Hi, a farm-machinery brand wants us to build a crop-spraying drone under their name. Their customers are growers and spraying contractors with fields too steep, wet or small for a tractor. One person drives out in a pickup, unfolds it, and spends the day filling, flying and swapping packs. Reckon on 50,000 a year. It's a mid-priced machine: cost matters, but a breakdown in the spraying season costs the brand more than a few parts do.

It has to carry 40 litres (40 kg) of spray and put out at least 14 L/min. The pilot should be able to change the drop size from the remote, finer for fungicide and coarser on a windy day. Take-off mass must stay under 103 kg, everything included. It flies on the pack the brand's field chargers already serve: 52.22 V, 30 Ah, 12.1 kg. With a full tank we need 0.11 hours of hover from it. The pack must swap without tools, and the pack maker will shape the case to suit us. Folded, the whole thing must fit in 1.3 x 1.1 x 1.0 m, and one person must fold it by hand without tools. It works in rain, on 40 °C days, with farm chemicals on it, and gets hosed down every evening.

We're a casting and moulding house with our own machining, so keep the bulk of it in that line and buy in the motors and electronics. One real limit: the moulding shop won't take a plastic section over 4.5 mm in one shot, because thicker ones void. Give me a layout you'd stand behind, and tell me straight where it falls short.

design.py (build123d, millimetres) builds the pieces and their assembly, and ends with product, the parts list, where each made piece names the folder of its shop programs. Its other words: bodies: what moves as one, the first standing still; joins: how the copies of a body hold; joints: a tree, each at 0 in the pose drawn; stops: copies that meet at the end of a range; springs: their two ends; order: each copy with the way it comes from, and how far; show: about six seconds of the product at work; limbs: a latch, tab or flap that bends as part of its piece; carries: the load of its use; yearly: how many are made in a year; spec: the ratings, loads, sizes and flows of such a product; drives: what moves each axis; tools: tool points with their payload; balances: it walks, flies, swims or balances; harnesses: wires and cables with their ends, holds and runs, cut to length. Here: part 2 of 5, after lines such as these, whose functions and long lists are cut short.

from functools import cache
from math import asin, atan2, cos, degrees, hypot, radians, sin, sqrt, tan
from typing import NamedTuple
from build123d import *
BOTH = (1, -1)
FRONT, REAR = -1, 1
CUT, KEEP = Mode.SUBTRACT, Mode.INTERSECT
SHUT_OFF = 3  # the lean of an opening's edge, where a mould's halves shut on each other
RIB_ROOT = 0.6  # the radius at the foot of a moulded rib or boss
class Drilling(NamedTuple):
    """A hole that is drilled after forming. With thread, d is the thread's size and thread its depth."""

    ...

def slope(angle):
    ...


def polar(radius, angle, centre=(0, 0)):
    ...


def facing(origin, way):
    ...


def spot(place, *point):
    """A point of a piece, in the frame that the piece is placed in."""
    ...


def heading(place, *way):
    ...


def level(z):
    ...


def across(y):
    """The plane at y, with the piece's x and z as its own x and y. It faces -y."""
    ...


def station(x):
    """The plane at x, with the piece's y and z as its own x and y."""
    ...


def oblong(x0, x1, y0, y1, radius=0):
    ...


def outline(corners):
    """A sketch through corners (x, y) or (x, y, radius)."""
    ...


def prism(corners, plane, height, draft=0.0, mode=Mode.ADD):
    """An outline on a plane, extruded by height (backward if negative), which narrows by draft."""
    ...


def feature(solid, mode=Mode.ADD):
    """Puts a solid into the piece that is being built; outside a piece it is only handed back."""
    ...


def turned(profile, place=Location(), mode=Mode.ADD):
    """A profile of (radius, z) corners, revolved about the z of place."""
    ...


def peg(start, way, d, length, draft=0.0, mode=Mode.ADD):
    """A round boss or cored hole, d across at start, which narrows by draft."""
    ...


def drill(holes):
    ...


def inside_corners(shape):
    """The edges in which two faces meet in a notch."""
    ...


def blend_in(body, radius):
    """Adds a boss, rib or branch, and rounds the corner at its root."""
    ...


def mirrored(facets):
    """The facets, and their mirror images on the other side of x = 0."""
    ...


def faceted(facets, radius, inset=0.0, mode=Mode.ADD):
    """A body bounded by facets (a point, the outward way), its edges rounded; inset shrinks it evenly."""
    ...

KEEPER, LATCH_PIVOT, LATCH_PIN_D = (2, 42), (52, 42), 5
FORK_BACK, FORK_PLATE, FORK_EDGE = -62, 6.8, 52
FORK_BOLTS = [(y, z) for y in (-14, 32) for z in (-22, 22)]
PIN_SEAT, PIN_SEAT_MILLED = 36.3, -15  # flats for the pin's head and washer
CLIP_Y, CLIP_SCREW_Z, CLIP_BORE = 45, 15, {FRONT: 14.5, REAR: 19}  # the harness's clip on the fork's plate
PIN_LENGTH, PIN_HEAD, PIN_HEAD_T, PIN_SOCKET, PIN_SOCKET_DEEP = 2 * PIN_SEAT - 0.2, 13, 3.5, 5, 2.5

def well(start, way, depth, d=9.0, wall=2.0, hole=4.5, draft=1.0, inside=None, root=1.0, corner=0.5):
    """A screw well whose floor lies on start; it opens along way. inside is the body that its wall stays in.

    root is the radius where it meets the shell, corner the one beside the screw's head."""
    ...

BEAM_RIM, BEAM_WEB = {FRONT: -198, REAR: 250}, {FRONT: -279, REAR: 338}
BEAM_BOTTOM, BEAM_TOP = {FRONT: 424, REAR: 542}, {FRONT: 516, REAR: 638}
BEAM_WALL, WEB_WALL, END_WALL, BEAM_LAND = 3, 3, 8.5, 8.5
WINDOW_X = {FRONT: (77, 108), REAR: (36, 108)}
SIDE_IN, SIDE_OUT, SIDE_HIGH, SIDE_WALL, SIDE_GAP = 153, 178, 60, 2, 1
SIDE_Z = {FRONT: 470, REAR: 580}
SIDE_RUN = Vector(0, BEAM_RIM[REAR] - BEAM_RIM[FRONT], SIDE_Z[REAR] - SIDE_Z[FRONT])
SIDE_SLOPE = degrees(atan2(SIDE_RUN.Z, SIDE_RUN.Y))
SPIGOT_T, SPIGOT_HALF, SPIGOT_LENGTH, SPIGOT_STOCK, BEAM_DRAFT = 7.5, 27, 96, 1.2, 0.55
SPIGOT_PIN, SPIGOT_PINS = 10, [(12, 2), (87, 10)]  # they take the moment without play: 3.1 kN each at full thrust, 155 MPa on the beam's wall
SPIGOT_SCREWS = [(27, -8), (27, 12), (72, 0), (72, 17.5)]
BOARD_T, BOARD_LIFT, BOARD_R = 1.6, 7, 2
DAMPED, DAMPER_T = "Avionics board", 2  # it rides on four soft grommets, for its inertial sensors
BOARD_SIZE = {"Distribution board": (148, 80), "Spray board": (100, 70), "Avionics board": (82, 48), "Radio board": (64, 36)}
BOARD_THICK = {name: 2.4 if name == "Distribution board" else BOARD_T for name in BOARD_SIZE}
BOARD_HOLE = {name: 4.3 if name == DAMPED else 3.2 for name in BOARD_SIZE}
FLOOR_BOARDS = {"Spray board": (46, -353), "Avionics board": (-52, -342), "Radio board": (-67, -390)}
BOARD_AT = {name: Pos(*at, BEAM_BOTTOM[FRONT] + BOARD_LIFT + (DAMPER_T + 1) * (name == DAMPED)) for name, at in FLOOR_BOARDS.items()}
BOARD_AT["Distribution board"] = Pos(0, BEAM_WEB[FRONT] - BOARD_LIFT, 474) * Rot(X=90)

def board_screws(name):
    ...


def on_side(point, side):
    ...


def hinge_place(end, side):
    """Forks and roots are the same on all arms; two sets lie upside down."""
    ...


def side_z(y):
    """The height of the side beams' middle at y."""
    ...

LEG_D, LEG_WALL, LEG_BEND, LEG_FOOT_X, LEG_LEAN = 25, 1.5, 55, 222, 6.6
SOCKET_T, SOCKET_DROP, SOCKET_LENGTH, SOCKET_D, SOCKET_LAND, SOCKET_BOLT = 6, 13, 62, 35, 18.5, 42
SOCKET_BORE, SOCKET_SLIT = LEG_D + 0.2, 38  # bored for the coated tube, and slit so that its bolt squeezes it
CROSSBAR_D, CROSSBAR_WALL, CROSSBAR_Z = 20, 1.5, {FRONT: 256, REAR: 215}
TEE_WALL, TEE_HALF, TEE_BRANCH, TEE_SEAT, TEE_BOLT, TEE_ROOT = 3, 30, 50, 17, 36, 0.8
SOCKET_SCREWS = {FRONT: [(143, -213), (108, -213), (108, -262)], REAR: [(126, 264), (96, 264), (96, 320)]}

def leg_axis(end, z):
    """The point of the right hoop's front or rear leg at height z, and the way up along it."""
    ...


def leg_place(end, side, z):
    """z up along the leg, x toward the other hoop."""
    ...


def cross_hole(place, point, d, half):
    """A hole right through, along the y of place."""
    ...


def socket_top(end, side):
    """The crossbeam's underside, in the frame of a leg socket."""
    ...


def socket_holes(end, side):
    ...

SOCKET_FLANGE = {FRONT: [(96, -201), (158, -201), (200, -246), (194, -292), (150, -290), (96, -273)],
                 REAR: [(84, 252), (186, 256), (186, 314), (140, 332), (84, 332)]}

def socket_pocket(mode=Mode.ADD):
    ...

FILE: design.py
@cache
def socket_casting(end, side):
    top = socket_top(end, side)
    rim = [top.from_local_coords((side * x, y)) for x, y in SOCKET_FLANGE[end]]
    with BuildPart() as part:
        gate = max(p.X for p in rim)  # the inner edge is squared off
        prism([(gate - p.Z * slope(1) if k in (0, len(rim) - 1) else p.X, p.Y, 9) for k, p in enumerate(rim)], level(50), -110, 1)
        split(bisect_by=top.offset(-SOCKET_T), keep=Keep.TOP)
        peg((0, 0, 12), (0, 0, -1), SOCKET_D, SOCKET_LENGTH + 12, 1)
        prism(oblong(-6, 6, -SOCKET_LAND, SOCKET_LAND, 2), level(12), -SOCKET_LENGTH - 12, 0.7)
        middle = sum((top.from_local_coords((side * x, y)) for x, y in SOCKET_SCREWS[end][1:]), Vector()) / 2
        toward = Plane((0, 0, 40), x_dir=(middle.X, middle.Y, 0), z_dir=(0, 0, 1))
        reach, foot = hypot(middle.X, middle.Y), Vector(0, 0, -SOCKET_LENGTH)
        rib = prism(oblong(0, reach, -3.2, 3.2), toward, -40 - SOCKET_LENGTH, 1, Mode.PRIVATE)
        add(rib.split(Plane(foot, z_dir=(middle - Vector(0, 0, 9) - foot).cross(toward.y_dir))))
        split(bisect_by=top, keep=Keep.BOTTOM)
        peg((0, 0, -SOCKET_DROP), (0, 0, -1), LEG_D - 1.6, SOCKET_LENGTH, -0.6, CUT)
        prism(oblong(-SOCKET_D, 0, -1, 1), level(SOCKET_SLIT - SOCKET_LENGTH), -SOCKET_SLIT - 1, -0.7, CUT)
        socket_pocket(CUT)
    return part.part


def leg_socket(end, side):
    with BuildPart() as part:
        add(socket_casting(end, side))
        peg((0, 0, -SOCKET_DROP), (0, 0, -1), SOCKET_BORE, SOCKET_LENGTH, mode=CUT)
        drill(socket_holes(end, side))
    return part.part


TEE_WAY = Vector(cos(radians(6.15)), 0, sin(radians(6.15)))  # the crossbar, in the frame of a tee
TEE_LANDS = [((0, 0), LEG_D / 2 + 4), (((TEE_WAY * TEE_BOLT).X, (TEE_WAY * TEE_BOLT).Z), CROSSBAR_D / 2 + 4)]
TEE_HOLES = [cross_hole(Location(), at, 4.2, half) for at, half in TEE_LANDS]


def tee_bore(side, mode=Mode.ADD):
    return peg((0, 0, 0), (0, 0, side), LEG_D + 0.2, 3 * TEE_HALF, -0.5, mode)


def tee_branch(start, wall, mode):
    """The crossbar lies along the branch's roof; its floor runs square to the leg, so that it drains and its core draws."""
    d, rise = CROSSBAR_D + 0.3 + 2 * wall, TEE_WAY.Z / TEE_WAY.X
    low = (TEE_SEAT - 1) * rise - d / 2
    sections = []
    for x, draft in ((start, 0), (TEE_BRANCH, 0.33)):
        half = d / 2 + draft
        sections.append(station(x) * outline(oblong(-half, half, low - draft, max(x, TEE_SEAT) * rise + half, half - 0.05)))
    return loft(sections, mode=mode)


@cache
def tee_moulding():
    with BuildPart() as gusset:
        prism([(0, 2 - TEE_HALF), (13, 1 - TEE_HALF), (47, -9), (44, 15), (14, TEE_HALF - 0.5), (0, TEE_HALF - 1)], across(TEE_WALL / 2), TEE_WALL)
        fillet(gusset.edges().filter_by_position(Axis.X, 20, 40), 1.4)
    with BuildPart() as part:
        Cylinder(LEG_D / 2 + TEE_WALL, 2 * TEE_HALF, rotation=(0, 0, 180))
        blend_in(tee_branch(0, TEE_WALL - 0.3, Mode.PRIVATE), TEE_WALL / 2)
        blend_in(gusset.part, TEE_ROOT)
        for side in BOTH:
            for (x, z), half in TEE_LANDS:
                blend_in(peg((x, 0, z), (0, side, 0), 11, half, 1.5, Mode.PRIVATE), TEE_ROOT)
        for side in BOTH:
            tee_bore(side, CUT)
        peg((0, 0, 1.7), (1, 0, 0), CROSSBAR_D - 3.4, TEE_SEAT, -0.8, CUT)
        tee_branch(TEE_SEAT - 1, 0, CUT)
    return part.part


def make_leg_tee():
    with BuildPart() as part:
        add(tee_moulding())
        drill(TEE_HOLES)
    return part.part


REAR_RADAR_X, HANGER_DROP, HANGER_T, HANGER_SLEEVE = 100, 86, 3.5, 28
RADAR_BOLTS = {FRONT: [polar(36, a) for a in (45, 135, 225, 315)], REAR: [polar(25, a) for a in (0, 180, 270)]}
HANGER_BOLT = Drilling((CROSSBAR_D / 2 + 4, 0, 17), (-1, 0, 0), 4.2, CROSSBAR_D + 9)
COMPASS_X, COMPASS_GRIP = -90, 31  # 400 mm from the trunks, whose field there is under 2 uT
COMPASS_BOLT = Drilling((0, COMPASS_GRIP - CROSSBAR_D / 2, 0), (0, -1, 0), 4.2, COMPASS_GRIP + 1)


def crossbar_place(end):
    """x along the bar, y along its bolts."""
    tee = leg_place(end, -1, CROSSBAR_Z[end])
    return Plane((0, tee.position.Y, tee.position.Z), x_dir=(1, 0, 0), z_dir=Vector(1, 0, 0).cross(heading(tee, 0, 1, 0))).location


def crossbar_half(end):
    return round(leg_axis(end, CROSSBAR_Z[end])[0].X - TEE_SEAT - 0.2, 1)


HANGER = Plane(crossbar_place(REAR).position + Vector(REAR_RADAR_X, 0, 0), x_dir=(0, 1, 0), z_dir=(1, 0, 0)).location * Rot(Z=-9)


def crossbar_holes(end):
    x = leg_axis(end, CROSSBAR_Z[end])[0].X - TEE_BOLT
    holes = [cross_hole(Location(), (side * x, 0), 4.2, CROSSBAR_D / 2) for side in BOTH]
    hanger = cross_hole(crossbar_place(end).inverse() * HANGER * Rot(Z=-90), (0, HANGER_BOLT.at[2]), 4.2, CROSSBAR_D / 2)
    return holes + [hanger, cross_hole(Location(), (COMPASS_X, 0), 4.2, CROSSBAR_D / 2)] * (end == REAR)


def crossbar(end):
    with BuildPart() as part:
        turned(oblong(CROSSBAR_D / 2 - CROSSBAR_WALL, CROSSBAR_D / 2, -crossbar_half(end), crossbar_half(end)), Rot(Y=90))
        drill(crossbar_holes(end))
    return part.part


@cache
def hanger_moulding():
    plate = [(-15, 16, 12), (15, 16, 12), (36, -HANGER_DROP, 30), (24, -HANGER_DROP - 35, 16), (-24, -HANGER_DROP - 35, 16), (-36, -HANGER_DROP, 30)]
    with BuildPart() as part:
        prism(plate, Plane.XY, HANGER_T, 2)
        peg((0, 0, 0), (0, 0, 1), CROSSBAR_D + 7, HANGER_SLEEVE, 0.6)
        prism(oblong(-14.1, 14.1, -5.5, 5.5, 1), Plane.XY, HANGER_SLEEVE, 0.5)
        for side in BOTH:
            prism([(side * 9, -6), (side * 11.8, -6), (side * 16.8, -HANGER_DROP - 22), (side * 14, -HANGER_DROP - 22)], Plane.XY, 13, 1)
        peg((0, 0, 0), (0, 0, 1), CROSSBAR_D + 0.2, HANGER_SLEEVE, -0.5, CUT)
        for x, y, d in [*((*at, 4.5) for at in RADAR_BOLTS[REAR]), (0, 0, 16)]:
            peg((x, y - HANGER_DROP, 0), (0, 0, 1), d, HANGER_T, -1, CUT)
    return part.part


def make_radar_hanger():
    with BuildPart() as part:
        add(hanger_moulding())
        drill([HANGER_BOLT])
    return part.part


def tapped(end, face, points, d, pitch=0):
    """Tapped holes in the top (face 1) or the underside (-1) of a crossbeam, on both sides."""
    z = (BEAM_TOP if face > 0 else BEAM_BOTTOM)[end]
    return [Drilling((side * x, y, z), (0, 0, -face), d, BEAM_LAND + 5, BEAM_LAND + 3, pitch=pitch) for side in BOTH for x, y in points]


def fork_holes(end, side):
    place = hinge_place(end, side)
    return [Drilling(tuple(spot(place, FORK_BACK, y, z)), tuple(heading(place, -1, 0, 0)), 6, END_WALL + 5, END_WALL + 3) for y, z in FORK_BOLTS]


def spigot_holes(end, side):
    return [Drilling((side * (SIDE_OUT - SIDE_WALL), BEAM_RIM[end] - end * y, SIDE_Z[end] - end * z), (-side, 0, 0), 6, 13, 10.5) for y, z in SPIGOT_SCREWS]


def pin_holes(end, side):
    return [Drilling((side * (SIDE_OUT - SIDE_WALL), BEAM_RIM[end] - end * y, SIDE_Z[end] - end * z), (-side, 0, 0), SPIGOT_PIN, 11, reamed=True) for y, z in SPIGOT_PINS]


SOCKET_HOLES = {end: tapped(end, -1, SOCKET_SCREWS[end], 5) for end in (FRONT, REAR)}
TUB_HOLES = tapped(FRONT, -1, [(44, -266), (44, -242)], 4)
LID_HOLES = tapped(FRONT, 1, [(108, -254)], 4)
FRONT_CELL_HOLES = tapped(FRONT, 1, [(44, -228)], 5)
METER_HOLES = tapped(REAR, -1, [(44, 320)], 5)
BATTERY_SOCKET_HOLES = tapped(REAR, 1, [(44, 264), (44, 322)], 5)
ANTENNA_HOLES = tapped(REAR, 1, [(126, 285)], 12, pitch=1)
BOARD_HOLES = [Drilling(tuple(spot(BOARD_AT["Distribution board"], x, y, 0)), (0, 1, 0), 3, 12, 11) for x, y in board_screws("Distribution board")]
TAIL_HOLES = [Drilling((side * 72, BEAM_WEB[REAR] + BOARD_LIFT, 623), (0, -1, 0), 4, 13, 11.5) for side in BOTH]
PLUG_HOLES = [hole._replace(at=(side * 88, *hole.at[1:])) for side, hole in zip(BOTH, TAIL_HOLES)]
WEB_BOSSES = {FRONT: BOARD_HOLES, REAR: TAIL_HOLES + PLUG_HOLES}
# By end and face: the lands (x, width, thickness) inside the wall that carry the threads.
BEAM_LANDS = {(FRONT, 1): [(44, 11, 7), (108, 11, 6.5)], (FRONT, -1): [(44, 11, 6.5), (108, 11, 6.5), (143, 11, 6)],
              (REAR, 1): [(44, 11, 7), (126, 19, 5)], (REAR, -1): [(44, 11, 7), (96, 11, 6.5), (126, 11, 6)]}


def crossbeam_holes(end):
    own = TUB_HOLES + LID_HOLES + FRONT_CELL_HOLES if end == FRONT else METER_HOLES + BATTERY_SOCKET_HOLES + ANTENNA_HOLES
    return own + WEB_BOSSES[end] + SOCKET_HOLES[end] + [hole for side in BOTH for hole in fork_holes(end, side) + spigot_holes(end, side) + pin_holes(end, side)]


def window(end, side, grow=0.0):
    """The looms' way through a crossbeam's web."""
    (x0, x1), z = WINDOW_X[end], (BEAM_BOTTOM[end] + BEAM_TOP[end]) / 2
    return oblong(side * (x0 - grow), side * (x1 + grow), z - 27 - grow, z + 23 + grow, 8 + grow)


@cache
def crossbeam_casting(end):
    """A channel that is open toward the tank. Its slanted ends carry the forks, its spigots the side beams."""
    rim, web, low, high = BEAM_RIM[end], BEAM_WEB[end], BEAM_BOTTOM[end], BEAM_TOP[end]
    ends = [Plane(hinge_place(end, side) * station(FORK_BACK).location) for side in BOTH]
    depth, face = rim - web, SIDE_OUT - SIDE_WALL
    with BuildPart() as room:
        walls = []
        for up, z in ((1, high), (-1, low)):
            lands = sorted((side * x, width / 2, z - up * thick) for x, width, thick in BEAM_LANDS[end, up] for side in BOTH)
            thin = z - up * BEAM_WALL
            steps = [c for x, w, top in lands for c in ((x - w - 2, thin), (x - w, top), (x + w, top), (x + w + 2, thin))]
            walls += [(SPIGOT_T - face, thin), *steps, (face - SPIGOT_T, thin)][::up]
        prism([(x, z, 1.5) for x, z in walls], across(rim), depth + end * WEB_WALL, 1)
        fillet(room.faces().sort_by(Axis((0, 0, 0), (0, end, 0)))[-1].edges(), 0.8)
        for plane in ends:
            split(bisect_by=plane.offset(-END_WALL), keep=Keep.BOTTOM)
    with BuildPart() as part:
        prism(oblong(-face - SPIGOT_STOCK, face + SPIGOT_STOCK, low - 1.1, high + 1.1), across(rim), depth, BEAM_DRAFT)
        for plane in ends:
            split(bisect_by=plane, keep=Keep.BOTTOM)
        add(room.part, mode=CUT)
        for hole in WEB_BOSSES[end]:
            peg((hole.at[0], web, hole.at[2]), (0, end, 0), hole.d + 4.5, BOARD_LIFT, 2)
        for side in BOTH:
            prism(window(end, side), across(web - end * WEB_WALL), -end * WEB_WALL, -5, CUT)
            edge = [(0, -SPIGOT_HALF, 0), (SPIGOT_LENGTH, SPIGOT_LENGTH * slope(SIDE_SLOPE) - SPIGOT_HALF, 5), (SPIGOT_LENGTH, SPIGOT_HALF - 1.5, 5), (0, SPIGOT_HALF, 0)]
            wedge = prism([(rim - end * y, SIDE_Z[end] - end * z, r) for y, z, r in edge], station(side * face - 15), 30, mode=Mode.PRIVATE)
            slab = prism(oblong(side * (face - SPIGOT_T), side * (face + SPIGOT_STOCK), low, high), across(rim), end * (SPIGOT_LENGTH + 2), BEAM_DRAFT, Mode.PRIVATE)
            add(wedge & slab)
    return part.part


def crossbeam(end):
    with BuildPart() as part:
        add(crossbeam_casting(end))
        split(bisect_by=level(BEAM_TOP[end]), keep=Keep.BOTTOM)
        split(bisect_by=level(BEAM_BOTTOM[end]), keep=Keep.TOP)
        for side in BOTH:
            split(bisect_by=Plane((side * (SIDE_OUT - SIDE_WALL), 0, 0), z_dir=(side, 0, 0)), keep=Keep.BOTTOM)
        drill(crossbeam_holes(end))
    return part.part


BATTERY_Y, BATTERY_HALF, BATTERY_DEEP, BATTERY_BOTTOM, BATTERY_TOP = 175, 136, 138, 385, 684
GUIDE_HALF, GUIDE_HIGH, GUIDE_DEEP, GUIDE_WALL, GUIDE_TUNNEL = 40, 42, 28, 2.5, 13
GUIDE_SCREWS = [(0, -21), (0, 21)]
SIDE_CELL_Y, SIDE_CELL_LIFT, SIDE_CELL_SCREWS = 40, 20, (-16, 16)
RIVET_NUT_D, RIVET_NUT_HEAD, RIVET_NUT_SUNK = 6, 7, 0.2  # M4, thin head
TANK_LEAN = 1.2  # the draft of the tank's mould
SIDE_BEAM = Pos(0, BEAM_RIM[FRONT], SIDE_Z[FRONT]) * Rot(X=SIDE_SLOPE)


def guide_holes(side):
    return [Drilling((side * SIDE_IN, BATTERY_Y + y, side_z(BATTERY_Y) + z), (side, 0, 0), RIVET_NUT_D, 4) for y, z in GUIDE_SCREWS]


def side_cell_place(side):
    """It leans with the tank's shoulder."""
    return Pos(side * SIDE_IN, SIDE_CELL_Y, side_z(SIDE_CELL_Y) + SIDE_CELL_LIFT) * Rot(X=TANK_LEAN) * Rot(Z=90 + 90 * side)


def side_cell_holes(side):
    return [Drilling(tuple(spot(side_cell_place(side), 0, y, 0)), (side, 0, 0), RIVET_NUT_D, 4) for y in SIDE_CELL_SCREWS]


def side_beam_place(side):
    return Pos(side * (SIDE_IN + SIDE_OUT) / 2, 0, 0) * SIDE_BEAM


def side_beam_holes(side):
    ends = [Drilling((side * SIDE_OUT, *h.at[1:]), h.along, 6.2, 4) for end in (FRONT, REAR) for h in spigot_holes(end, side)]
    ends += [h._replace(at=(side * SIDE_OUT, *h.at[1:]), depth=5) for end in (FRONT, REAR) for h in pin_holes(end, side)]
    nuts = guide_holes(side) + side_cell_holes(side)
    seats = [h._replace(d=RIVET_NUT_HEAD, depth=RIVET_NUT_SUNK) for h in nuts]
    back = side_beam_place(side).inverse()
    return [h._replace(at=tuple(spot(back, *h.at))) for h in ends + nuts + seats]


def side_beam(side):
    with BuildPart() as part:
        with BuildSketch(across(-20)):
            Rectangle(SIDE_OUT - SIDE_IN, SIDE_HIGH)
            Rectangle(SIDE_OUT - SIDE_IN - 2 * SIDE_WALL, SIDE_HIGH - 2 * SIDE_WALL, mode=CUT)
        extrude(amount=-SIDE_RUN.length - 40)
        upright = heading(SIDE_BEAM.inverse(), 0, 1, 0)
        split(bisect_by=Plane((0, SIDE_GAP, 0), z_dir=upright), keep=Keep.TOP)
        split(bisect_by=Plane((0, SIDE_RUN.length - SIDE_GAP, 0), z_dir=upright), keep=Keep.BOTTOM)
        drill(side_beam_holes(side))
    return part.part


def guide_form(inset=0.0, mode=Mode.ADD):
    half, high = GUIDE_HALF - inset, GUIDE_HIGH - inset
    return prism(oblong(-half, half, -high, high, 8 - inset), Plane.XY, GUIDE_DEEP - inset, 1, mode)


def guide_tunnel(mode=Mode.ADD):
    mouth = GUIDE_TUNNEL + GUIDE_HALF * slope(SIDE_SLOPE)
    return prism([(-mouth - 2, 0), (mouth + 2, 0), (mouth, GUIDE_DEEP - 5, 5), (-mouth, GUIDE_DEEP - 5, 5)], station(-80), 160, mode=mode)


def make_battery_guide():
    """The key that the battery's groove slides down; the trunk passes under it"""
    with BuildPart() as part:
        guide_form()
        guide_form(GUIDE_WALL, CUT)
        fillet(inside_corners(part.part), GUIDE_WALL / 2)  # the edge outside stays square, as the battery's pawl catches under it
        guide_tunnel(CUT)
        for x, y in GUIDE_SCREWS:
            well((x, y, 0), (0, 0, 1), GUIDE_DEEP, wall=GUIDE_WALL - 0.3, inside=guide_form(GUIDE_WALL / 2, Mode.PRIVATE))
    return part.part


# ---------------------------------------------------------------- nose and tail
# Tub, lid and front cover are cut from one faceted body, which is widest at the seam between tub and lid.
# With the front crossbeam's web they shut the boards and their plugs in: foam seals in the seams, rubber round each harness

NOSE_WALL, NOSE_EDGE, NOSE_SEAM, NOSE_MOUTH = 2.4, 12, 520, -440
NOSE_FLOOR = BEAM_BOTTOM[FRONT] - NOSE_WALL
TUB_END, TUB_TONGUE, TUB_TONGUE_END, LID_END = BEAM_WEB[FRONT] - 2, 74, -232, -200
BULKHEAD_IN, BULKHEAD_X, BULKHEAD_SWEEP = 110.5, 116, 30  # the walls that run from the web to the cheeks, along the hinges
BULKHEAD_FOOT = BULKHEAD_IN - (NOSE_SEAM - BEAM_BOTTOM[FRONT]) * slope(SHUT_OFF)
SEAL_T, SEAL_FREE, LIP_LENGTH, LIP_T = 1, 1.5, 5, 2
TUB_RIM = NOSE_SEAM - SEAL_T
ENTRY_AT, ENTRY_Z, ENTRY_HALF = 20, 477, 12  # the arm harness's slot: along the wall, height, half width
SENSOR_ENTRY, NOSE_VENT = (136, -314), (0, -300)  # in the floor
RADAR_AT, RADAR_D, RADAR_BASE, RADAR_HIGH = (0, -330, 568), 105, 27, 150
REAR_RADAR_D, REAR_RADAR_BASE, REAR_RADAR_LONG, RADOME_WALL = 86, 26, 156, 2
STEREO_HALF, STEREO_Z, STEREO_Y, STEREO_LENS = 60, 554, -390, 14
BEZEL_R, BEZEL_FACE, PAD_DIMPLE = 11.5, -406, (60, -292)
LOWER_STEREO_Y, CAMERA_Y, CAMERA_DROP = -399, -426, 54
AERIAL_AT, POST_AT = (108, -345), (110, -421)
LAMP_AT, LAMP_SIZE, LAMP_BACK = (104, 507), (56, 28), -456
LAMP_FACE = Plane((0, -477, LAMP_AT[1]), z_dir=(0, -1, 0.3))
LAMP_SCREWS = [(-14, -21), (14, -21)]
COVER_BOLT = (56, 520)
EAR_SCREWS, SEAM_SCREW = [(-12, 0), (12, 0)], (100, -8)
TAIL_END, TAIL_HALF = 432, 122


def touching(centre, way, radius=NOSE_EDGE):
    """The facet that faces this way and touches a ball about centre."""
    return tuple(Vector(centre) + Vector(way).normalized() * radius), way


def on_bulkhead(along, inward=0.0):
    """A point in plan, along the right bulkhead's outer face from the web and inward from it."""
    return polar(inward, -90 - BULKHEAD_SWEEP, polar(along, -BULKHEAD_SWEEP, (BULKHEAD_X, TUB_END)))


CHEEK = (138, NOSE_MOUTH, NOSE_SEAM)
CHEEK_WAY = (1, -0.2, -0.14)
NOSE_ROOF = (0, NOSE_MOUTH, 539), (0, -0.14, 1)
NOSE = mirrored([
    ((0, 0, NOSE_FLOOR), (0, 0, -1)),
    touching((0, NOSE_MOUTH, NOSE_FLOOR + NOSE_EDGE), (0, -0.1, -1)),
    touching(CHEEK, CHEEK_WAY),
    touching(CHEEK, (1, -0.2, 0.85)),
    NOSE_ROOF,
    ((0, -481, 490), (0, -1, 0.36)),
    ((0, -481, 490), (0, -1, -0.25)),
    ((0, -100, 0), (0, 1, 0)),
])
RADAR_PAD = mirrored([
    (RADAR_AT, (0, 0, 1)),
    ((0, -399, RADAR_AT[2]), (0, -1, 0.08)),
    ((75, 0, RADAR_AT[2]), (1, 0, 0.25)),
    ((0, -272, RADAR_AT[2]), (0, 1, 0.08)),
    ((0, 0, 525), (0, 0, -1)),
])
# The lid's edge round the tank's keel, and the tub's round the hinges.
LID_NOTCH = [(46, -264), (104, -217), (106, LID_END), (172, LID_END), (215, -290), (260, -290), (260, -60)]
TUB_NOTCH = [(TUB_TONGUE, TUB_TONGUE_END), (TUB_TONGUE, TUB_END + 14), (TUB_TONGUE + 14, TUB_END), on_bulkhead(0), on_bulkhead(160), (260, -60)]
EAR_PLANE = Plane(*touching(CHEEK, CHEEK_WAY)[:1], x_dir=(0.2, 1, 0), z_dir=CHEEK_WAY)
EAR_CENTRE = EAR_PLANE.from_local_coords((95, -50))


def ear_place(side):
    return Plane(on_side(tuple(EAR_CENTRE), side), x_dir=on_side((0.2, 1, 0), side), z_dir=on_side(CHEEK_WAY, side)).location


def both_sides(corners):
    return [*corners, *((-c[0], *c[1:]) for c in corners[::-1])]


def nose_notch(up, mode=Mode.ADD):
    return prism(both_sides(LID_NOTCH if up > 0 else TUB_NOTCH), level(NOSE_SEAM), up * 110, -1, mode)


@cache
def nose_form(up, inset=0.0):
    """The lid's body (up 1) or the tub's (-1)."""
    with BuildPart() as form:
        faceted(NOSE, NOSE_EDGE, inset)
        if up > 0:
            blend_in(faceted(RADAR_PAD, 5, inset, Mode.PRIVATE), NOSE_WALL / 2 + inset)
            r = BEZEL_R - inset
            for x in (STEREO_HALF, -STEREO_HALF):
                arch = [(x - r - 0.8, 526), (x + r + 0.8, 526), (x + r, STEREO_Z + r, r - 0.1), (x - r, STEREO_Z + r, r - 0.1)]
                bezel = prism(arch, across(STEREO_Y), 30, mode=Mode.PRIVATE).split(Plane((x, BEZEL_FACE + inset, STEREO_Z), z_dir=(0, 1, -0.03)))
                add(bezel.fillet(inset / 2, bezel.faces().sort_by(Axis.Y)[0].edges()) if inset else bezel)
            if not inset:
                fillet(inside_corners(form.part), RIB_ROOT)
        split(bisect_by=level(NOSE_SEAM), keep=Keep.TOP if up > 0 else Keep.BOTTOM)
        split(bisect_by=mouth_plane(up), keep=Keep.BOTTOM)
        nose_notch(up, CUT)
        if up < 0 and inset:
            wall = [(0, -250), (0, TUB_END - inset), on_bulkhead(inset * slope(BULKHEAD_SWEEP / 2), inset), on_bulkhead(160, inset), (260, -250)]
            for side in BOTH:
                bulkhead = prism([(side * x, y) for x, y in wall], level(NOSE_SEAM), -110, -1, Mode.PRIVATE)
                add(bulkhead.split(Plane((side * BULKHEAD_IN, 0, NOSE_SEAM), z_dir=(side, 0, -slope(SHUT_OFF)))), mode=CUT)
    return form.part


def mouth_plane(up):
    return Plane((0, NOSE_MOUTH, NOSE_SEAM), z_dir=(0, -1, up * slope(0.6)))


@cache
def mouth_form(up, inset, behind, ahead):
    """A slice of the lid's or the tub's body at the mouth."""
    with BuildPart() as form:
        faceted(NOSE, NOSE_EDGE, inset)
        split(bisect_by=level(NOSE_SEAM), keep=Keep.TOP if up > 0 else Keep.BOTTOM)
        split(bisect_by=mouth_plane(up).offset(ahead), keep=Keep.BOTTOM)
        split(bisect_by=mouth_plane(up).offset(-behind), keep=Keep.TOP)
    return form.part


@cache
def nose_shell(up):
    """The walls, and the stepped lip round the mouth that the front cover's seal slides onto."""
    with BuildPart() as shell:
        add(nose_form(up))
        add(nose_form(up, NOSE_WALL), mode=CUT)
        add([mouth_form(up, NOSE_WALL / 2, LIP_T, 0), mouth_form(up, NOSE_WALL + SEAL_T, LIP_T, LIP_LENGTH)])
        add(mouth_form(up, NOSE_WALL + SEAL_T + LIP_T, LIP_T + 1, LIP_LENGTH + 1), mode=CUT)
        for behind, radius in ((0, SEAL_T / 2), (LIP_T, NOSE_WALL / 2)):
            step_face = mouth_plane(up).offset(-behind)
            fillet([e for e in inside_corners(shell.part) if abs(step_face.to_local_coords(e @ 0.5).Z) < 0.1], radius)
    return shell.part


def entry_place(side):
    """In the middle of the bulkhead's wall: z points out toward the hinge, y up."""
    at = on_bulkhead(ENTRY_AT, NOSE_WALL / 2 + (NOSE_SEAM - ENTRY_Z) * slope(1))
    out = on_side((*polar(1, 90 - BULKHEAD_SWEEP), -slope(1)), side)
    return Plane(on_side((*at, ENTRY_Z), side), x_dir=Vector(0, 0, 1).cross(out), z_dir=out).location


def entry_slot(grow=0.0, top=TUB_RIM - ENTRY_Z):
    half = ENTRY_HALF + grow
    mouth = half + (top + half) * slope(SHUT_OFF)
    return [(-half, -half, half - 0.5), (half, -half, half - 0.5), (mouth, top), (-mouth, top)]


def screw_boss(top, way, length, screw=2.9, inside=None, pilot=None):
    """A boss for a thread-forming screw, from its free end along way into the wall."""
    boss = peg(top, way, 2.3 * screw, length, -1, Mode.PRIVATE)
    blend_in(boss & inside if inside else boss, RIB_ROOT)
    peg(top, way, 0.8 * screw, pilot or length - 0.5, 0.5, CUT)


TUB_SIDE_HOLES = [Drilling(tuple(spot(ear_place(s), x, y, 0)), tuple(heading(ear_place(s), 0, 0, -1)), 3.2, 4) for s in BOTH for x, y in EAR_SCREWS]
SEAM_HOLES = [Drilling(tuple(on_side(tuple(EAR_PLANE.from_local_coords(SEAM_SCREW)), s)), tuple(-on_side(CHEEK_WAY, s).normalized()), 3.2, 4) for s in BOTH]
LOWER_STEREO_SCREWS = [(s * 26, LOWER_STEREO_Y) for s in BOTH]

CAMERA_SCREWS = [(s * 18, CAMERA_Y) for s in BOTH]


@cache
def tub_moulding():
    with BuildPart() as part:
        add(nose_shell(-1))
        split(bisect_by=level(TUB_RIM), keep=Keep.BOTTOM)
        fillet(inside_corners(part.part).filter_by_position(Axis.Z, BEAM_BOTTOM[FRONT] - 0.1, TUB_RIM), NOSE_WALL / 2)
        for side in BOTH:
            prism(entry_slot(top=NOSE_SEAM - ENTRY_Z), Plane(entry_place(side)).offset(-NOSE_WALL), 2 * NOSE_WALL, mode=CUT)
            well((side * POST_AT[0], POST_AT[1], NOSE_SEAM), (0, 0, -1), NOSE_SEAM - NOSE_FLOOR + 1, 10, hole=3.8, draft=2.5, inside=nose_form(-1, NOSE_WALL / 2))
        for name in FLOOR_BOARDS:
            for x, y in board_screws(name):
                top = spot(BOARD_AT[name], x, y, -DAMPER_T * (name == DAMPED))
                screw_boss(top, (0, 0, -1), top.Z - BEAM_BOTTOM[FRONT] + 0.5)
        holes = [(*NOSE_VENT, 8), *((s * SENSOR_ENTRY[0], SENSOR_ENTRY[1], 6) for s in BOTH)]
        holes += [*((*h.at[:2], 4.5) for h in TUB_HOLES), *((*at, 3.4) for at in LOWER_STEREO_SCREWS + CAMERA_SCREWS)]
        for x, y, d in [*holes, (0, LOWER_STEREO_Y, 12), (0, CAMERA_Y, 12), *((s * AERIAL_AT[0], AERIAL_AT[1], 8.3) for s in BOTH)]:
            peg((x, y, NOSE_FLOOR), (0, 0, 1), d, NOSE_WALL, mode=CUT)
    return part.part


def make_nose_tub():
    with BuildPart() as part:
        add(tub_moulding())
        drill(TUB_SIDE_HOLES + SEAM_HOLES)
    return part.part


LUG_FACE = NOSE_MOUTH + 3
INSERT_HOLES = [Drilling((s * COVER_BOLT[0], LUG_FACE, COVER_BOLT[1]), (0, 1, 0), 5, 9) for s in BOTH]
LID_SIDE_HOLES = [*INSERT_HOLES, *(hole._replace(d=2.3, depth=10) for hole in SEAM_HOLES),
                  *(Drilling((s * STEREO_HALF, BEZEL_FACE - 1, STEREO_Z), (0, 1, 0), STEREO_LENS + 0.5, 8) for s in BOTH)]
LID_BULKHEAD = -14  # where the lid's bulkhead turns to run along the crossbeam's top
STEREO_SCREWS = [(s * STEREO_HALF, STEREO_Y + 30, STEREO_Z) for s in BOTH]


def cover_lug(side):
    """It takes a bolt of the front cover, and is rounded into the patch of roof that it hangs from."""
    x, ceiling = side * COVER_BOLT[0], Plane(NOSE_ROOF[0], x_dir=(1, 0, 0), z_dir=NOSE_ROOF[1]).offset(-NOSE_WALL)
    with BuildPart() as lug:
        prism(oblong(x - 6, x + 6, LUG_FACE + 0.1, LUG_FACE + 6, 1), level(COVER_BOLT[1] - 6), 24.5, -0.5)
        blend_in(prism(oblong(x - 9, x + 9, 0.5, 12), ceiling, NOSE_WALL - 0.5, mode=Mode.PRIVATE), RIB_ROOT)
    return lug.part


@cache
def lid_moulding():
    within = nose_form(1, NOSE_WALL / 2)
    with BuildPart() as part:
        add(nose_shell(1))
        rib = [(*on_bulkhead(LID_BULKHEAD, 0.3), 4.8), on_bulkhead(90, 0.3), on_bulkhead(90, 2.1), (*on_bulkhead(LID_BULKHEAD + 0.5, 2.1), 3)]
        blend_in(prism(both_sides(rib), level(NOSE_SEAM), 60, -0.6, Mode.PRIVATE) & within, 1)
        for side, hole in zip(BOTH, SEAM_HOLES):
            seat = hole.seat(-NOSE_WALL)
            foot = Plane((seat.position.X, seat.position.Y, seat.position.Z - 5), x_dir=(side, CHEEK_WAY[1], 0), z_dir=(0, 0, 1))
            tab = prism(oblong(-5.6, 6, -2.9, 2.9), foot, 40, -0.6, Mode.PRIVATE)
            blend_in(tab & within, RIB_ROOT)
            add(tab.split(level(NOSE_SEAM), Keep.BOTTOM).split(Plane(seat), Keep.BOTTOM))
        for hole in LID_HOLES:
            skirt = peg(hole.at, (0, 0, 1), 30, NOSE_SEAM - hole.at[2], mode=Mode.PRIVATE)
            well(hole.at, (0, 0, 1), 60, inside=within + skirt)
        for side in BOTH:
            screw_boss((side * POST_AT[0], POST_AT[1], NOSE_SEAM), (0, 0, 1), 30, 3.5, within, 18.5)
            keeper = spot(hinge_place(FRONT, side), *KEEPER, -side * PIN_SEAT)
            peg((keeper.X, keeper.Y, NOSE_SEAM), (0, 0, 1), PIN_HEAD + 8, 20, -1, CUT)  # room to draw the latch's keeper
            add(cover_lug(side))
        for at in STEREO_SCREWS:
            screw_boss(at, (0, 0, 1), RADAR_AT[2] - STEREO_Z - NOSE_WALL + 0.5)
        for x, y, d in [*((*at, 4.5) for at in RADAR_BOLTS[FRONT]), (0, 0, 20)]:
            peg(Vector(RADAR_AT) + Vector(x, y), (0, 0, -1), d, NOSE_WALL, mode=CUT)
        for side in BOTH:
            peg((side * PAD_DIMPLE[0], PAD_DIMPLE[1], RADAR_AT[2]), (0, 0, -1), 5, 0.8, 3, CUT)
    return part.part


def make_nose_lid():
    with BuildPart() as part:
        add(lid_moulding())
        drill(LID_SIDE_HOLES)
    return part.part


COVER_RIM = NOSE_MOUTH - 0.3


@cache
def cover_form(inset=0.0):
    with BuildPart() as form:
        faceted(NOSE, NOSE_EDGE, inset)
        split(bisect_by=across(COVER_RIM), keep=Keep.TOP)
    return form.part


def lamp_outline(side, play=0.0):
    half, high = LAMP_SIZE[0] / 2 + play, LAMP_SIZE[1] / 2 + play
    return oblong(side * LAMP_AT[0] - half, side * LAMP_AT[0] + half, LAMP_AT[1] - high, LAMP_AT[1] + high, high - 1)


def make_front_cover():
    within = cover_form(NOSE_WALL / 2)
    with BuildPart() as part:
        add(cover_form())
        add(cover_form(NOSE_WALL), mode=CUT)
        for side, hole in zip(BOTH, INSERT_HOLES):
            skirt = peg(hole.at, (0, -1, 0), 20, LUG_FACE - COVER_RIM, mode=Mode.PRIVATE)
            well(hole.at, (0, -1, 0), 50, 8, inside=within + skirt)
            for x, z in LAMP_SCREWS:
                screw_boss((side * LAMP_AT[0] + x, LAMP_BACK - 2, LAMP_AT[1] + z), (0, -1, 0), 30, inside=within, pilot=18.5)
            prism(lamp_outline(side, 0.2), across(LAMP_BACK), 40, -1, CUT)
    return part.part


def make_cover_seal():
    """At its free thickness, like the other two; fitted, they are squeezed by a third."""
    with BuildPart() as part:
        add(cover_form(NOSE_WALL))
        add(cover_form(NOSE_WALL + SEAL_FREE * SEAL_T), mode=CUT)
        split(bisect_by=across(NOSE_MOUTH - LIP_LENGTH + 1), keep=Keep.BOTTOM)
    return part.part


def make_web_seal():
    """Along the tub's floor and up the ends of its bulkheads."""
    low, high, web = BEAM_BOTTOM[FRONT], BEAM_TOP[FRONT], BEAM_WEB[FRONT]
    with BuildPart() as part:
        prism(both_sides([(BULKHEAD_X - 1, low), (BULKHEAD_X - 1, high), (BULKHEAD_IN, high), (BULKHEAD_IN, low + 5)]), across(web), SEAL_FREE * (web - TUB_END))
        block(-BULKHEAD_FOOT - 0.7, BULKHEAD_FOOT + 0.7, web - 8, web, low, low + 5)
    return part.part


CELL_LEAD = (28, BEAM_WEB[FRONT] + 2, BEAM_TOP[FRONT] + 1.6)  # the front load cell's lead is bedded in the lid's seal


def make_lid_seal():
    """On the tub's rim and across the crossbeam's top."""
    top = BEAM_TOP[FRONT]
    with BuildPart() as part:
        add(nose_shell(-1))
        split(bisect_by=level(TUB_RIM))
        extrude(part.faces().group_by(Axis.Z)[-1], (SEAL_FREE - 1) * SEAL_T, dir=(0, 0, 1))
        for half, edge in ((BULKHEAD_IN + 0.2, TUB_END - NOSE_WALL), (BULKHEAD_X, TUB_END - 0.2)):
            block(-half, half, edge, BEAM_WEB[FRONT] + 8, top, top + SEAL_FREE * (NOSE_SEAM - top))
        peg(Vector(CELL_LEAD) - Vector(0, 10, 0), (0, 1, 0), 2.8, 20, mode=CUT)
    return part.part


def make_arm_grommet():
    """It slides down the bulkhead's slot with the arm's harness in its ribbed sleeve."""
    r, face = CLIP_BORE[FRONT] / 2, NOSE_WALL / 2
    ribs = [(r + wall, face + 1.5 * k) for k, wall in enumerate([1.6, 1.6, 2.4, 1.6, 2.4, 1.6, 2.4, 1.6])]
    with BuildPart() as part:
        prism(entry_slot(), level(-face), NOSE_WALL)
        for side in BOTH:
            prism(entry_slot(1), level(side * face), side * 1.2)
        turned([(0, face), *ribs, (0, ribs[-1][1])])
        for side in BOTH:
            peg((0, 0, 0), (0, 0, side), 2 * r, 20, -1, CUT)
    return part.part


BOOT_DEEP, BOOT_NECK, BOOT_BORE, BOOT_WALL = 26, 6, 18, 1.6


def boot_place(side):
    """In the middle of a front window, on the web's inner face; z points aft."""
    (x0, z0, _), _, (x1, z1, _), _ = window(FRONT, side)
    return Plane(((x0 + x1) / 2, BEAM_WEB[FRONT] + WEB_WALL, (z0 + z1) / 2), x_dir=(1, 0, 0), z_dir=(0, 1, 0)).location


def boot_outline(grow):
    (x0, z0, r), _, (x1, z1, _), _ = window(FRONT, 1, grow)
    return oblong((x0 - x1) / 2, (x1 - x0) / 2, (z0 - z1) / 2, (z1 - z0) / 2, r)


def boot_core(mode=Mode.ADD):
    return prism(boot_outline(-BOOT_WALL), level(-WEB_WALL - 1.2), WEB_WALL + 1.2 + BOOT_DEEP - BOOT_WALL, 3, mode)


def make_front_grommet():
    """A boot that is threaded onto a side loom and snaps into the web's window"""
    with BuildPart() as part:
        prism(boot_outline(0), Plane.XY, -WEB_WALL, -5)
        prism(boot_outline(2), level(-WEB_WALL), -1.2)
        prism(boot_outline(0.8), Plane.XY, BOOT_DEEP, 4)
        peg((0, 0, BOOT_DEEP), (0, 0, 1), BOOT_BORE + 2 * BOOT_WALL + 0.4, BOOT_NECK, 2)
        boot_core(CUT)
        peg((0, 0, BOOT_DEEP + BOOT_NECK), (0, 0, -1), BOOT_BORE, 2 * BOOT_NECK, -2, CUT)
    return part.part


def ear_form(inset=0.0, mode=Mode.ADD):
    facets = [((0, s * 27, 0), (0, s, 0.25)) for s in BOTH] + [((-36, 0, 0), (-1, 0, 0.7)), ((28, 0, 0), (1, 0, 0.05))]
    body = faceted([*facets, ((0, 0, 20), (0, 0, 1)), ((0, 0, -30), (0, 0, -1))], 7, inset, Mode.PRIVATE)
    return feature(body.split(Plane.XY), mode)


def make_cable_guard():
    """Stands ahead of the arm's harness where that turns into the nose."""
    with BuildPart() as part:
        ear_form()
        ear_form(2, CUT)
        for x, y in EAR_SCREWS:
            screw_boss((x, y, 0), (0, 0, 1), 18.5)
    return part.part


@cache
def tail_form(inset=0.0):
    web = BEAM_WEB[REAR]
    facets = mirrored([
        ((TAIL_HALF, web, 0), (1, 0.06, 0)),
        ((0, web, BEAM_TOP[REAR]), (0, 0.06, 1)),
        ((0, web, BEAM_BOTTOM[REAR]), (0, 0.04, -1)),
        ((0, TAIL_END, 0), (0, 1, 0)),
        ((0, TAIL_END, 612), (0, 0.6, 1)),
        ((92, TAIL_END, 0), (1, 1, 0)),
        ((0, 300, 0), (0, -1, 0)),
    ])
    with BuildPart() as form:
        faceted(facets, 8, inset)
        split(bisect_by=across(web), keep=Keep.BOTTOM)
    return form.part


TAIL_WEB = BEAM_WEB[REAR]
TAIL_GAPS = [
    ([(TAIL_WEB, 556), (TAIL_WEB + 66, 560, 10), (TAIL_WEB + 66, 612, 10), (TAIL_WEB, 616)], station(-150), 300),
    ([(-38, TAIL_WEB), (-36, TAIL_WEB + 30, 4), (36, TAIL_WEB + 30, 4), (38, TAIL_WEB)], level(625), 60),
    ([(-104, TAIL_WEB), (-100, TAIL_WEB + 74, 16), (100, TAIL_WEB + 74, 16), (104, TAIL_WEB)], level(552), -60),
]


def make_tail_cover():
    """Over the battery socket's plugs, with gaps for the arms' harnesses, the hoses and the socket's neck"""
    with BuildPart() as part:
        add(tail_form())
        add(tail_form(2), mode=CUT)
        for corners, plane, height in TAIL_GAPS:
            prism(corners, plane, height, mode=CUT)
        for hole in TAIL_HOLES:
            well(hole.at, (0, 1, 0), 100, 8, draft=0.7, inside=tail_form(1), root=RIB_ROOT, corner=0.2)
    return part.part


def radome(d, length):
    r, tip = d / 2, d / 2 - length * slope(1)
    with BuildPart() as part:
        turned([(r - RADOME_WALL, 0), (r, 0), (tip, length, 6), (0, length), (0, length - RADOME_WALL), (tip - RADOME_WALL, length - RADOME_WALL, 4)])
    return part.part


def make_front_radome():
    return radome(RADAR_D, RADAR_HIGH - RADAR_BASE)


def make_rear_radome():
    return radome(REAR_RADAR_D, REAR_RADAR_LONG - REAR_RADAR_BASE)


def board(name):
    with BuildPart() as part:
        with BuildSketch():
            RectangleRounded(*BOARD_SIZE[name], BOARD_R)
            with Locations(*board_screws(name)):
                Circle(BOARD_HOLE[name] / 2, mode=CUT)
        extrude(amount=BOARD_THICK[name])
    return part.part


# ---------------------------------------------------------------- tank
# Drawn where it stands. The mould parts across y, through the neck.

TANK_WALL, TANK_EDGE, TANK_CREASE, TANK_PARTING = 2.6, 14, 3, -30
TANK_HALF, TANK_WAIST, TANK_BACK = 215, 130, 100
TANK_TOP, TANK_SHOULDER, TANK_CHIN, TANK_FLOOR = 726, 585, 545, 224
PROW = ((45, -262, 600), (0.63, -0.78, 0))
TANK_DRAFT = slope(TANK_LEAN)
SIDE_CELL_TOP = TANK_SHOULDER + (SIDE_CELL_Y - TANK_PARTING) * TANK_DRAFT - side_z(SIDE_CELL_Y) - SIDE_CELL_LIFT


def both_ways(point, way):
    """Two facets that lean away from the tank's parting."""
    return [((point[0], TANK_PARTING, point[1]), (way[0], side * TANK_DRAFT, way[1])) for side in BOTH]


TANK_HEAD = mirrored([
    *both_ways((TANK_HALF, 0), (1, 0)),
    ((0, TANK_PARTING, TANK_TOP), (0, TANK_DRAFT, 1)),
    ((0, TANK_PARTING, TANK_TOP), (0, -0.1, 1)),
    *both_ways((0, TANK_SHOULDER), (0, -1)),
    ((0, TANK_BACK, 0), (0, 1, 0)),
    ((0, -262, 0), (0, -1, 0)),
    PROW,
    ((45, -262, 642), (0.3, -0.62, 0.72)),
    *both_ways((TANK_HALF, 696), (0.72, 0.69)),
    *both_ways((TANK_HALF, 606), (0.6, -0.8)),
])
TANK_BELLY = mirrored([
    *both_ways((TANK_WAIST, 0), (1, 0)),
    ((0, TANK_PARTING, TANK_FLOOR), (0, -0.18, -1)),
    ((0, TANK_PARTING, TANK_FLOOR), (0, TANK_DRAFT, -1)),
    ((0, TANK_BACK, 0), (0, 1, 0)),
    ((0, -194, 0), (0, -1, 0)),
    ((0, 0, 640), (0, 0, 1)),
    ((100, -194, 0), (0.7, -0.7, 0)),
])
TANK_BEADS, BEAD_DEEP, BEAD_WIDE = (308, 376, 444, 512), 10, 8  # hoops that keep the full belly clear of battery and frame
TANK_CORE = [(tuple(Vector(point) - Vector(way).normalized() * BEAD_DEEP), way) for point, way in TANK_BELLY]
TANK_BANDS = [
    TANK_BELLY + (both_ways((0, low + BEAD_WIDE / 2), (0, -1)) if low else []) + (both_ways((0, high - BEAD_WIDE / 2), (0, 1)) if high else [])
    for low, high in zip((None, *TANK_BEADS), (*TANK_BEADS, None))
]
TANK_KEEL = mirrored([
    ((0, -258, 0), (0, -1, 0)),
    ((42, -258, 0), PROW[1]),
    ((96, -194, 0), (1, -0.05, 0)),
    ((0, -150, 0), (0, 1, 0)),
    ((0, -194, TANK_CHIN), (0, -TANK_DRAFT, -1)),
    ((0, 0, 625), (0, 0, 1)),
])
NECK = Pos(130, TANK_PARTING, 745) * Rot(Y=8)
NECK_D, NECK_TOP, NECK_THREAD, NECK_PITCH, NECK_TURNS = 96, 20, 13.5, 6, 1.5
RIM = NECK * Pos(0, 0, NECK_TOP)
TOP_CHANNEL = [(-52, 735), (-30, 712, 12), (30, 712, 12), (52, 735)]
SUMP_Y, OUTLET_D = 30, 24
SUMP = Pos(0, SUMP_Y, TANK_FLOOR + (SUMP_Y - TANK_PARTING) * TANK_DRAFT) * Rot(X=TANK_LEAN)


def creases(form):
    """The sharp edges where two of the tank's bodies meet, below the neck's rim."""
    ways = {}
    for face in form.faces():
        for edge in face.edges():
            ways.setdefault(edge, []).append(face.normal_at(edge @ 0.5))
    return [edge for edge, pair in ways.items() if pair[0].dot(pair[-1]) < 0.95 and (edge @ 0.5).Z < TANK_TOP + 10]


@cache
def tank_form(inset=0.0, neck=NECK_TOP):
    """The tank's outside, or with inset its inside."""
    r = NECK_D / 2 - inset
    with BuildPart() as form:
        faceted(TANK_HEAD, TANK_EDGE, inset)
        for facets in (TANK_CORE, *TANK_BANDS):
            faceted(facets, TANK_EDGE, inset)
        faceted(TANK_KEEL, TANK_EDGE, inset)
        turned([(0, -60), (r + 26, -60), (r + 24, -38 - inset / 3, 14 - inset), (r, -8 - inset / 3, 8 + inset), (r, neck), (0, neck)], NECK)
        fillet(creases(form.part), TANK_CREASE + inset)
        channel = Face(outline(TOP_CHANNEL).outer_wire().offset_2d(inset, Kind.INTERSECTION)) if inset else TOP_CHANNEL
        for side in BOTH:
            prism(channel, across(TANK_PARTING), side * 240, -TANK_LEAN, CUT)
    return form.part


TANK_HOLES = [Drilling(tuple(spot(SUMP, 0, 0, -1)), tuple(heading(SUMP, 0, 0, 1)), OUTLET_D, 6)]


def neck_helix(section, start, angle):
    """A section of (radius, z) corners along the neck's thread; z = 0 is the rim."""
    path = Edge.make_helix(NECK_PITCH, NECK_PITCH * angle / 360, NECK_D / 2)
    return Pos(0, 0, NECK_PITCH * start / 360 - NECK_THREAD) * Rot(Z=start) * Solid.sweep(Plane.XZ * outline(section), path, is_frenet=True)


def neck_thread():
    r = NECK_D / 2
    section = [(r - 0.5, -1.5), (r + 1.8, -0.35), (r + 1.8, 0.35), (r - 0.5, 1.5)]
    return [RIM * neck_helix(section, 10 + 180 * k, 160) for k in range(round(2 * NECK_TURNS))]  # broken at the mould's parting


def make_tank():
    with BuildPart() as part:
        add([tank_form(), *neck_thread()])
        add(tank_form(TANK_WALL, NECK_TOP + 1), mode=CUT)
        drill(TANK_HOLES)
    return part.part


LUG_HALF, LUG_WIDE, LUG_DEEP, LUG_T = 32, 24, 18, 4
LUG_HOLES = [Drilling((LUG_T, s * 21, -10.5), (-1, 0, 0), 5.2, LUG_T + 2) for s in BOTH]


def lug_place(side):
    """Under the tank's shoulder, with x outward from the load cell's back."""
    return side_cell_place(side) * Pos(0, 0, SIDE_CELL_TOP) * Rot(Z=180)


@cache
def lug_moulding():
    """Welded under each shoulder and screwed to the live end of a load cell, so that the tank is held and still weighed"""
    with BuildPart() as part:
        prism(oblong(0, LUG_WIDE, -LUG_HALF, LUG_HALF, 1), Plane.XY, -3, 0.5)
        prism(oblong(0, LUG_T + 0.06, -LUG_HALF, LUG_HALF, 1), Plane.XY, -LUG_DEEP, 0.5)
        for y in (-30, -10, 10, 30):
            rib = prism(oblong(1, LUG_WIDE - 1, y - 1.3, y + 1.3), Plane.XY, -LUG_DEEP, 1, Mode.PRIVATE)
            add(rib.split(Plane((LUG_WIDE - 1, 0, -4), z_dir=(-0.7, 0, 1))))
    return part.part


def make_tank_lug():
    with BuildPart() as part:
        add(lug_moulding())
        drill(LUG_HOLES)
    return part.part


CAP_BORE, CAP_WALL, CAP_SKIRT, GASKET_T, CAP_ROOF, CAP_CROWN = NECK_D + 4.4, 3, 20, 2, 1.6, 9.6
CAP_LUGS, CAP_LUG = [22.5 + 90 * k for k in range(4)], 24
VENT_HOLE = Drilling((0, 0, CAP_CROWN), (0, 0, -1), 12, 13, 11.5, pitch=1.5)


def lug_window(angle, mode=Mode.ADD):
    """The slot in the cap's roof, outside the gasket, through which a thread lug is moulded."""
    r, foot, span = NECK_D / 2, NECK_PITCH * (angle / 360 - 0.5) - NECK_THREAD, CAP_LUG - 0.4
    sector = Face.revolve(Edge.make_line((r + 0.42, 0), (r + 4, 0)), span, Axis.Z).rotate(Axis.Z, angle - span / 2)
    blade = prism(sector, level(foot), 30, -SHUT_OFF, Mode.PRIVATE)
    return feature(blade & peg((0, 0, foot), (0, 0, 1), NECK_D + 5.6, 30, -0.8, Mode.PRIVATE), mode)


@cache
def cap_moulding():
    """z = 0 is the neck's rim. The vent valve screws into its crown."""
    r, neck, top = CAP_BORE / 2, NECK_D / 2, CAP_ROOF + CAP_WALL
    with BuildPart() as part:
        turned([(r + 0.35, -CAP_SKIRT), (r + CAP_WALL + 1, -CAP_SKIRT), (r + CAP_WALL + 0.5, top, 2), (8.8, top, 1), (8.6, CAP_CROWN),
                (5, CAP_CROWN), (5.15, CAP_ROOF), (r, CAP_ROOF)])
        for angle in CAP_LUGS:
            lug_window(angle, CUT)
            add(neck_helix([(neck + 0.3, -3.6), (neck + 3.2, -4.6), (neck + 3.2, 0.27), (neck + 0.3, -1.18)], angle - CAP_LUG / 2, CAP_LUG))
        grip = prism(oblong(r + 1.5, r + 11, -2.2, 2.2, 1), level(-CAP_SKIRT), CAP_SKIRT + 13, 1, Mode.PRIVATE)
        crown = prism(oblong(r - 18, r + 3, -1.7, 1.7), level(CAP_ROOF + 1), 12 - CAP_ROOF, 1, Mode.PRIVATE)
        with PolarLocations(0, 8):
            add([grip, crown])
    return part.part


def make_tank_cap():
    with BuildPart() as part:
        add(cap_moulding())
        drill([VENT_HOLE])
    return part.part


# ---------------------------------------------------------------- pumps
# A pump's z runs from its inlet to its motor

PUMP_DROP, PUMP_X, SUMP_HALF, INLET_D, INLET_BORE, INLET_END = 34, 54, 37.4, 22, 16, -36
SUMP_WAIST, SUMP_TAPER = 21.65, 0.55
GLAND_D, GLAND_WIDE = 25.5, 2.7  # O-ring 22 x 2
GLAND_LEAD, GLAND_LEAD_ANGLE = 1.6, 18  # the lead-in of ISO 3601-2; its mouth is wider than the ring on its spigot
GLAND_FLOOR = SUMP_HALF - GLAND_LEAD - GLAND_WIDE
SPIDER_Z, THRUST_Z, PIN_END, PIN_LONG = -19, -6.3, -16.2, 38
CHAMBER_R, CHAMBER_DEEP, PUMP_WALL, PUMP_FLANGE, PUMP_FLANGE_T = 22.5, 14, 2.5, 28, 3
OUTLET_Z, OUTLET_END, HOSE_D, HOSE_BORE = -9, 36, 10, 7
OUTLET_HOLE, FITTING_LONG = Drilling((0, OUTLET_END, OUTLET_Z), (0, -1, 0), 10, 12, 10.5, pitch=1), 18
CAN_BORE, CAN_TOP, IMPELLER_PIN, LANTERN_TOP, PUMP_MOTOR_D, PUMP_MOTOR_LONG = 25, 24, 4, 37, 42, 40
PUMP_SCREWS = [(x * 22.5, y * 22.5) for x in BOTH for y in BOTH]
PUMP_MOTOR_SCREWS = [(s * 12.5, 0) for s in BOTH]
PAD_HALF, PAD_T, PAD_BOSS, PAD_SCREW_Y, PAD_Z, WING_T = 14, 2.6, 15, 34, 22, 3  # each pump's housing is screwed by two wings to a pad on the tank
WING_HOLES = [Drilling((PAD_BOSS + WING_T - PUMP_DROP, s * PAD_SCREW_Y, PAD_Z), (-1, 0, 0), 4, WING_T + 2) for s in BOTH]
PROBE_HOLE = Drilling((0, 20, -PUMP_DROP), (0, -1, 0), 10, 14.5, 12.5, pitch=1)


def pump_place(side):
    return SUMP * Pos(side * PUMP_X, 0, -PUMP_DROP) * Rot(Y=90 * side)


def pad_place(side):
    return SUMP * Pos(side * (PUMP_X + PAD_Z), 0, 0)


def make_pump_pad():
    """Welded to the tank's floor in the same jig as the tee."""
    with BuildPart() as part:
        prism(oblong(-PAD_HALF, PAD_HALF, -PAD_SCREW_Y - 9, PAD_SCREW_Y + 9, 5), Plane.XY, -PAD_T, 2)
        for side in BOTH:
            y = side * PAD_SCREW_Y
            prism(oblong(-11, 11, y - 1.2, y + 1.2), Plane.XY, 1 - PAD_BOSS, 1)
            screw_boss((0, y, -PAD_BOSS), (0, 0, 1), PAD_BOSS - 1, 3.5)
    return part.part


@cache
def sump_moulding():
    throat = GLAND_D / 2 + GLAND_WIDE * slope(SUMP_TAPER)
    gland = [(0, GLAND_FLOOR), (GLAND_D / 2, GLAND_FLOOR), (throat, SUMP_HALF - GLAND_LEAD, 1), (throat + GLAND_LEAD * slope(GLAND_LEAD_ANGLE), SUMP_HALF, 0.2),
             (GLAND_D, SUMP_HALF), (GLAND_D, SUMP_HALF + 1), (0, SUMP_HALF + 1)]
    with BuildPart() as part:
        turned([(0, 0), (26, 0), (26, -2), (13.5, -4.2), (13.5, -PUMP_DROP), (0, -PUMP_DROP)], Rot(Z=90))
        peg((-SUMP_HALF, 0, -PUMP_DROP), (1, 0, 0), INLET_D + 7, 2 * SUMP_HALF)
        peg((0, 0, -PUMP_DROP), (0, 1, 0), 17, PROBE_HOLE.at[1], 1)
        peg((0, 0, 0), (0, 0, -1), 21, PUMP_DROP, 0.6, CUT)
        peg(PROBE_HOLE.at, PROBE_HOLE.along, 8.6, 7, 1, CUT)
        for side in BOTH:
            peg((0, 0, -PUMP_DROP), (side, 0, 0), SUMP_WAIST, SUMP_HALF, -SUMP_TAPER, CUT)
            turned(gland, facing((0, 0, -PUMP_DROP), (side, 0, 0)), CUT)
    return part.part


def make_sump_tee():
    with BuildPart() as part:
        add(sump_moulding())
        drill([PROBE_HOLE])
    return part.part


def pump_flange(z, height, hole):
    prism(oblong(-PUMP_FLANGE, PUMP_FLANGE, -PUMP_FLANGE, PUMP_FLANGE, 5), level(z), height, 1)
    for x, y in PUMP_SCREWS if hole else ():
        peg((x, y, z), (0, 0, 1), hole, height, mode=CUT)


@cache
def casing_moulding():
    """A spider in the inlet carries the pin's end and takes the impeller's thrust. A step on the spigot pushes the O-ring past the tee's lead-in."""
    r, front, inlet = CHAMBER_R + PUMP_WALL, -CHAMBER_DEEP - PUMP_WALL, INLET_D / 2
    step_r, step_z = GLAND_D / 2 - 0.15, GLAND_FLOOR + GLAND_WIDE - PUMP_X
    spigot = [(step_r + 0.1, front, 0.3), (step_r, step_z), (inlet + 0.17, step_z, 0.3), (inlet, INLET_END, 0.8)]
    with BuildPart() as part:
        pump_flange(0, -PUMP_FLANGE_T, 0)
        turned([(0, 0), (r + 0.3, 0), (r, front, 3), *spigot, (0, INLET_END)])
        peg((0, 15, OUTLET_Z), (0, 1, 0), 15.6, OUTLET_END - 15, 0.6)
        for x, y in PUMP_SCREWS:
            peg((x, y, 0), (0, 0, -1), 7.4, 10, 1)
            peg((x, y, 0), (0, 0, -1), 2.2, 10, -0.5, CUT)
        turned([(0, 0), (CHAMBER_R + 0.2, 0), (CHAMBER_R, -CHAMBER_DEEP, 1), (INLET_BORE / 2 + 0.1, -CHAMBER_DEEP, 2),
                (INLET_BORE / 2, SPIDER_Z), (INLET_BORE / 2 + 0.3, INLET_END), (0, INLET_END)], mode=CUT)
        peg(OUTLET_HOLE.at, OUTLET_HOLE.along, 8.2, OUTLET_END - 15, 0.6, CUT)
        for side in BOTH:
            prism(oblong(-9.5, 9.5, -1, 1), level(SPIDER_Z), side * 3, 2)
        peg((0, 0, SPIDER_Z), (0, 0, 1), 8.4, THRUST_Z - SPIDER_Z, 1)
        peg((0, 0, PIN_END - 0.2), (0, 0, 1), IMPELLER_PIN + 0.04, 12, -0.5, CUT)
    return part.part


def make_pump_casing():
    with BuildPart() as part:
        add(casing_moulding())
        drill([OUTLET_HOLE])
    return part.part


def make_pump_can():
    """The closed cup between the wet impeller and the driving magnets. Its groove takes an O-ring 47 x 2."""
    bore, floor = CAN_BORE / 2, CAN_TOP - 2
    with BuildPart() as part:
        pump_flange(0, PUMP_FLANGE_T, 3.2)
        turned([(0, -1.5), (CHAMBER_R - 0.2, -1.5), (CHAMBER_R, 0), (bore + 2, 0), (bore + 1.6, CAN_TOP, 2), (0, CAN_TOP)])
        turned([(0, -2), (bore + 0.3, -2), (bore, floor, 0.6), (4.6, floor, 0.6), (4.5, 15.4), (0, 15.4)], mode=CUT)
        turned([(23.5, 0), (26.2, 0), (26.15, 1.5), (23.55, 1.5)], mode=CUT)
        prism(d_section(IMPELLER_PIN + 0.1), level(15), floor - 15, mode=CUT)
    return part.part


IMPELLER_HOLES = [Drilling((0, 0, 15), (0, 0, -1), IMPELLER_PIN + 0.1, 22, reamed=True)]


@cache
def impeller_moulding():
    with BuildPart() as part:
        turned([(0, -5), (20.5, -5), (20.4, -3), (6.15, -3), (6.1, 0), (5, 0), (4.88, 15), (0, 15)])
        vane = prism([(7, 0), (14, -0.6), (19.2, -5.4), (19.8, -3.4), (14.8, 1.1), (7, 1.8)], level(-5), 5.7 - CHAMBER_DEEP, 1, Mode.PRIVATE)
        with PolarLocations(0, 6):
            add(vane)
        prism(oblong(4, 6, -1, 1), Plane.XY, 14, 0.6)  # key for the magnet
        peg((0, 0, -5), (0, 0, 1), IMPELLER_PIN - 0.6, 20, -0.6, CUT)
    return part.part
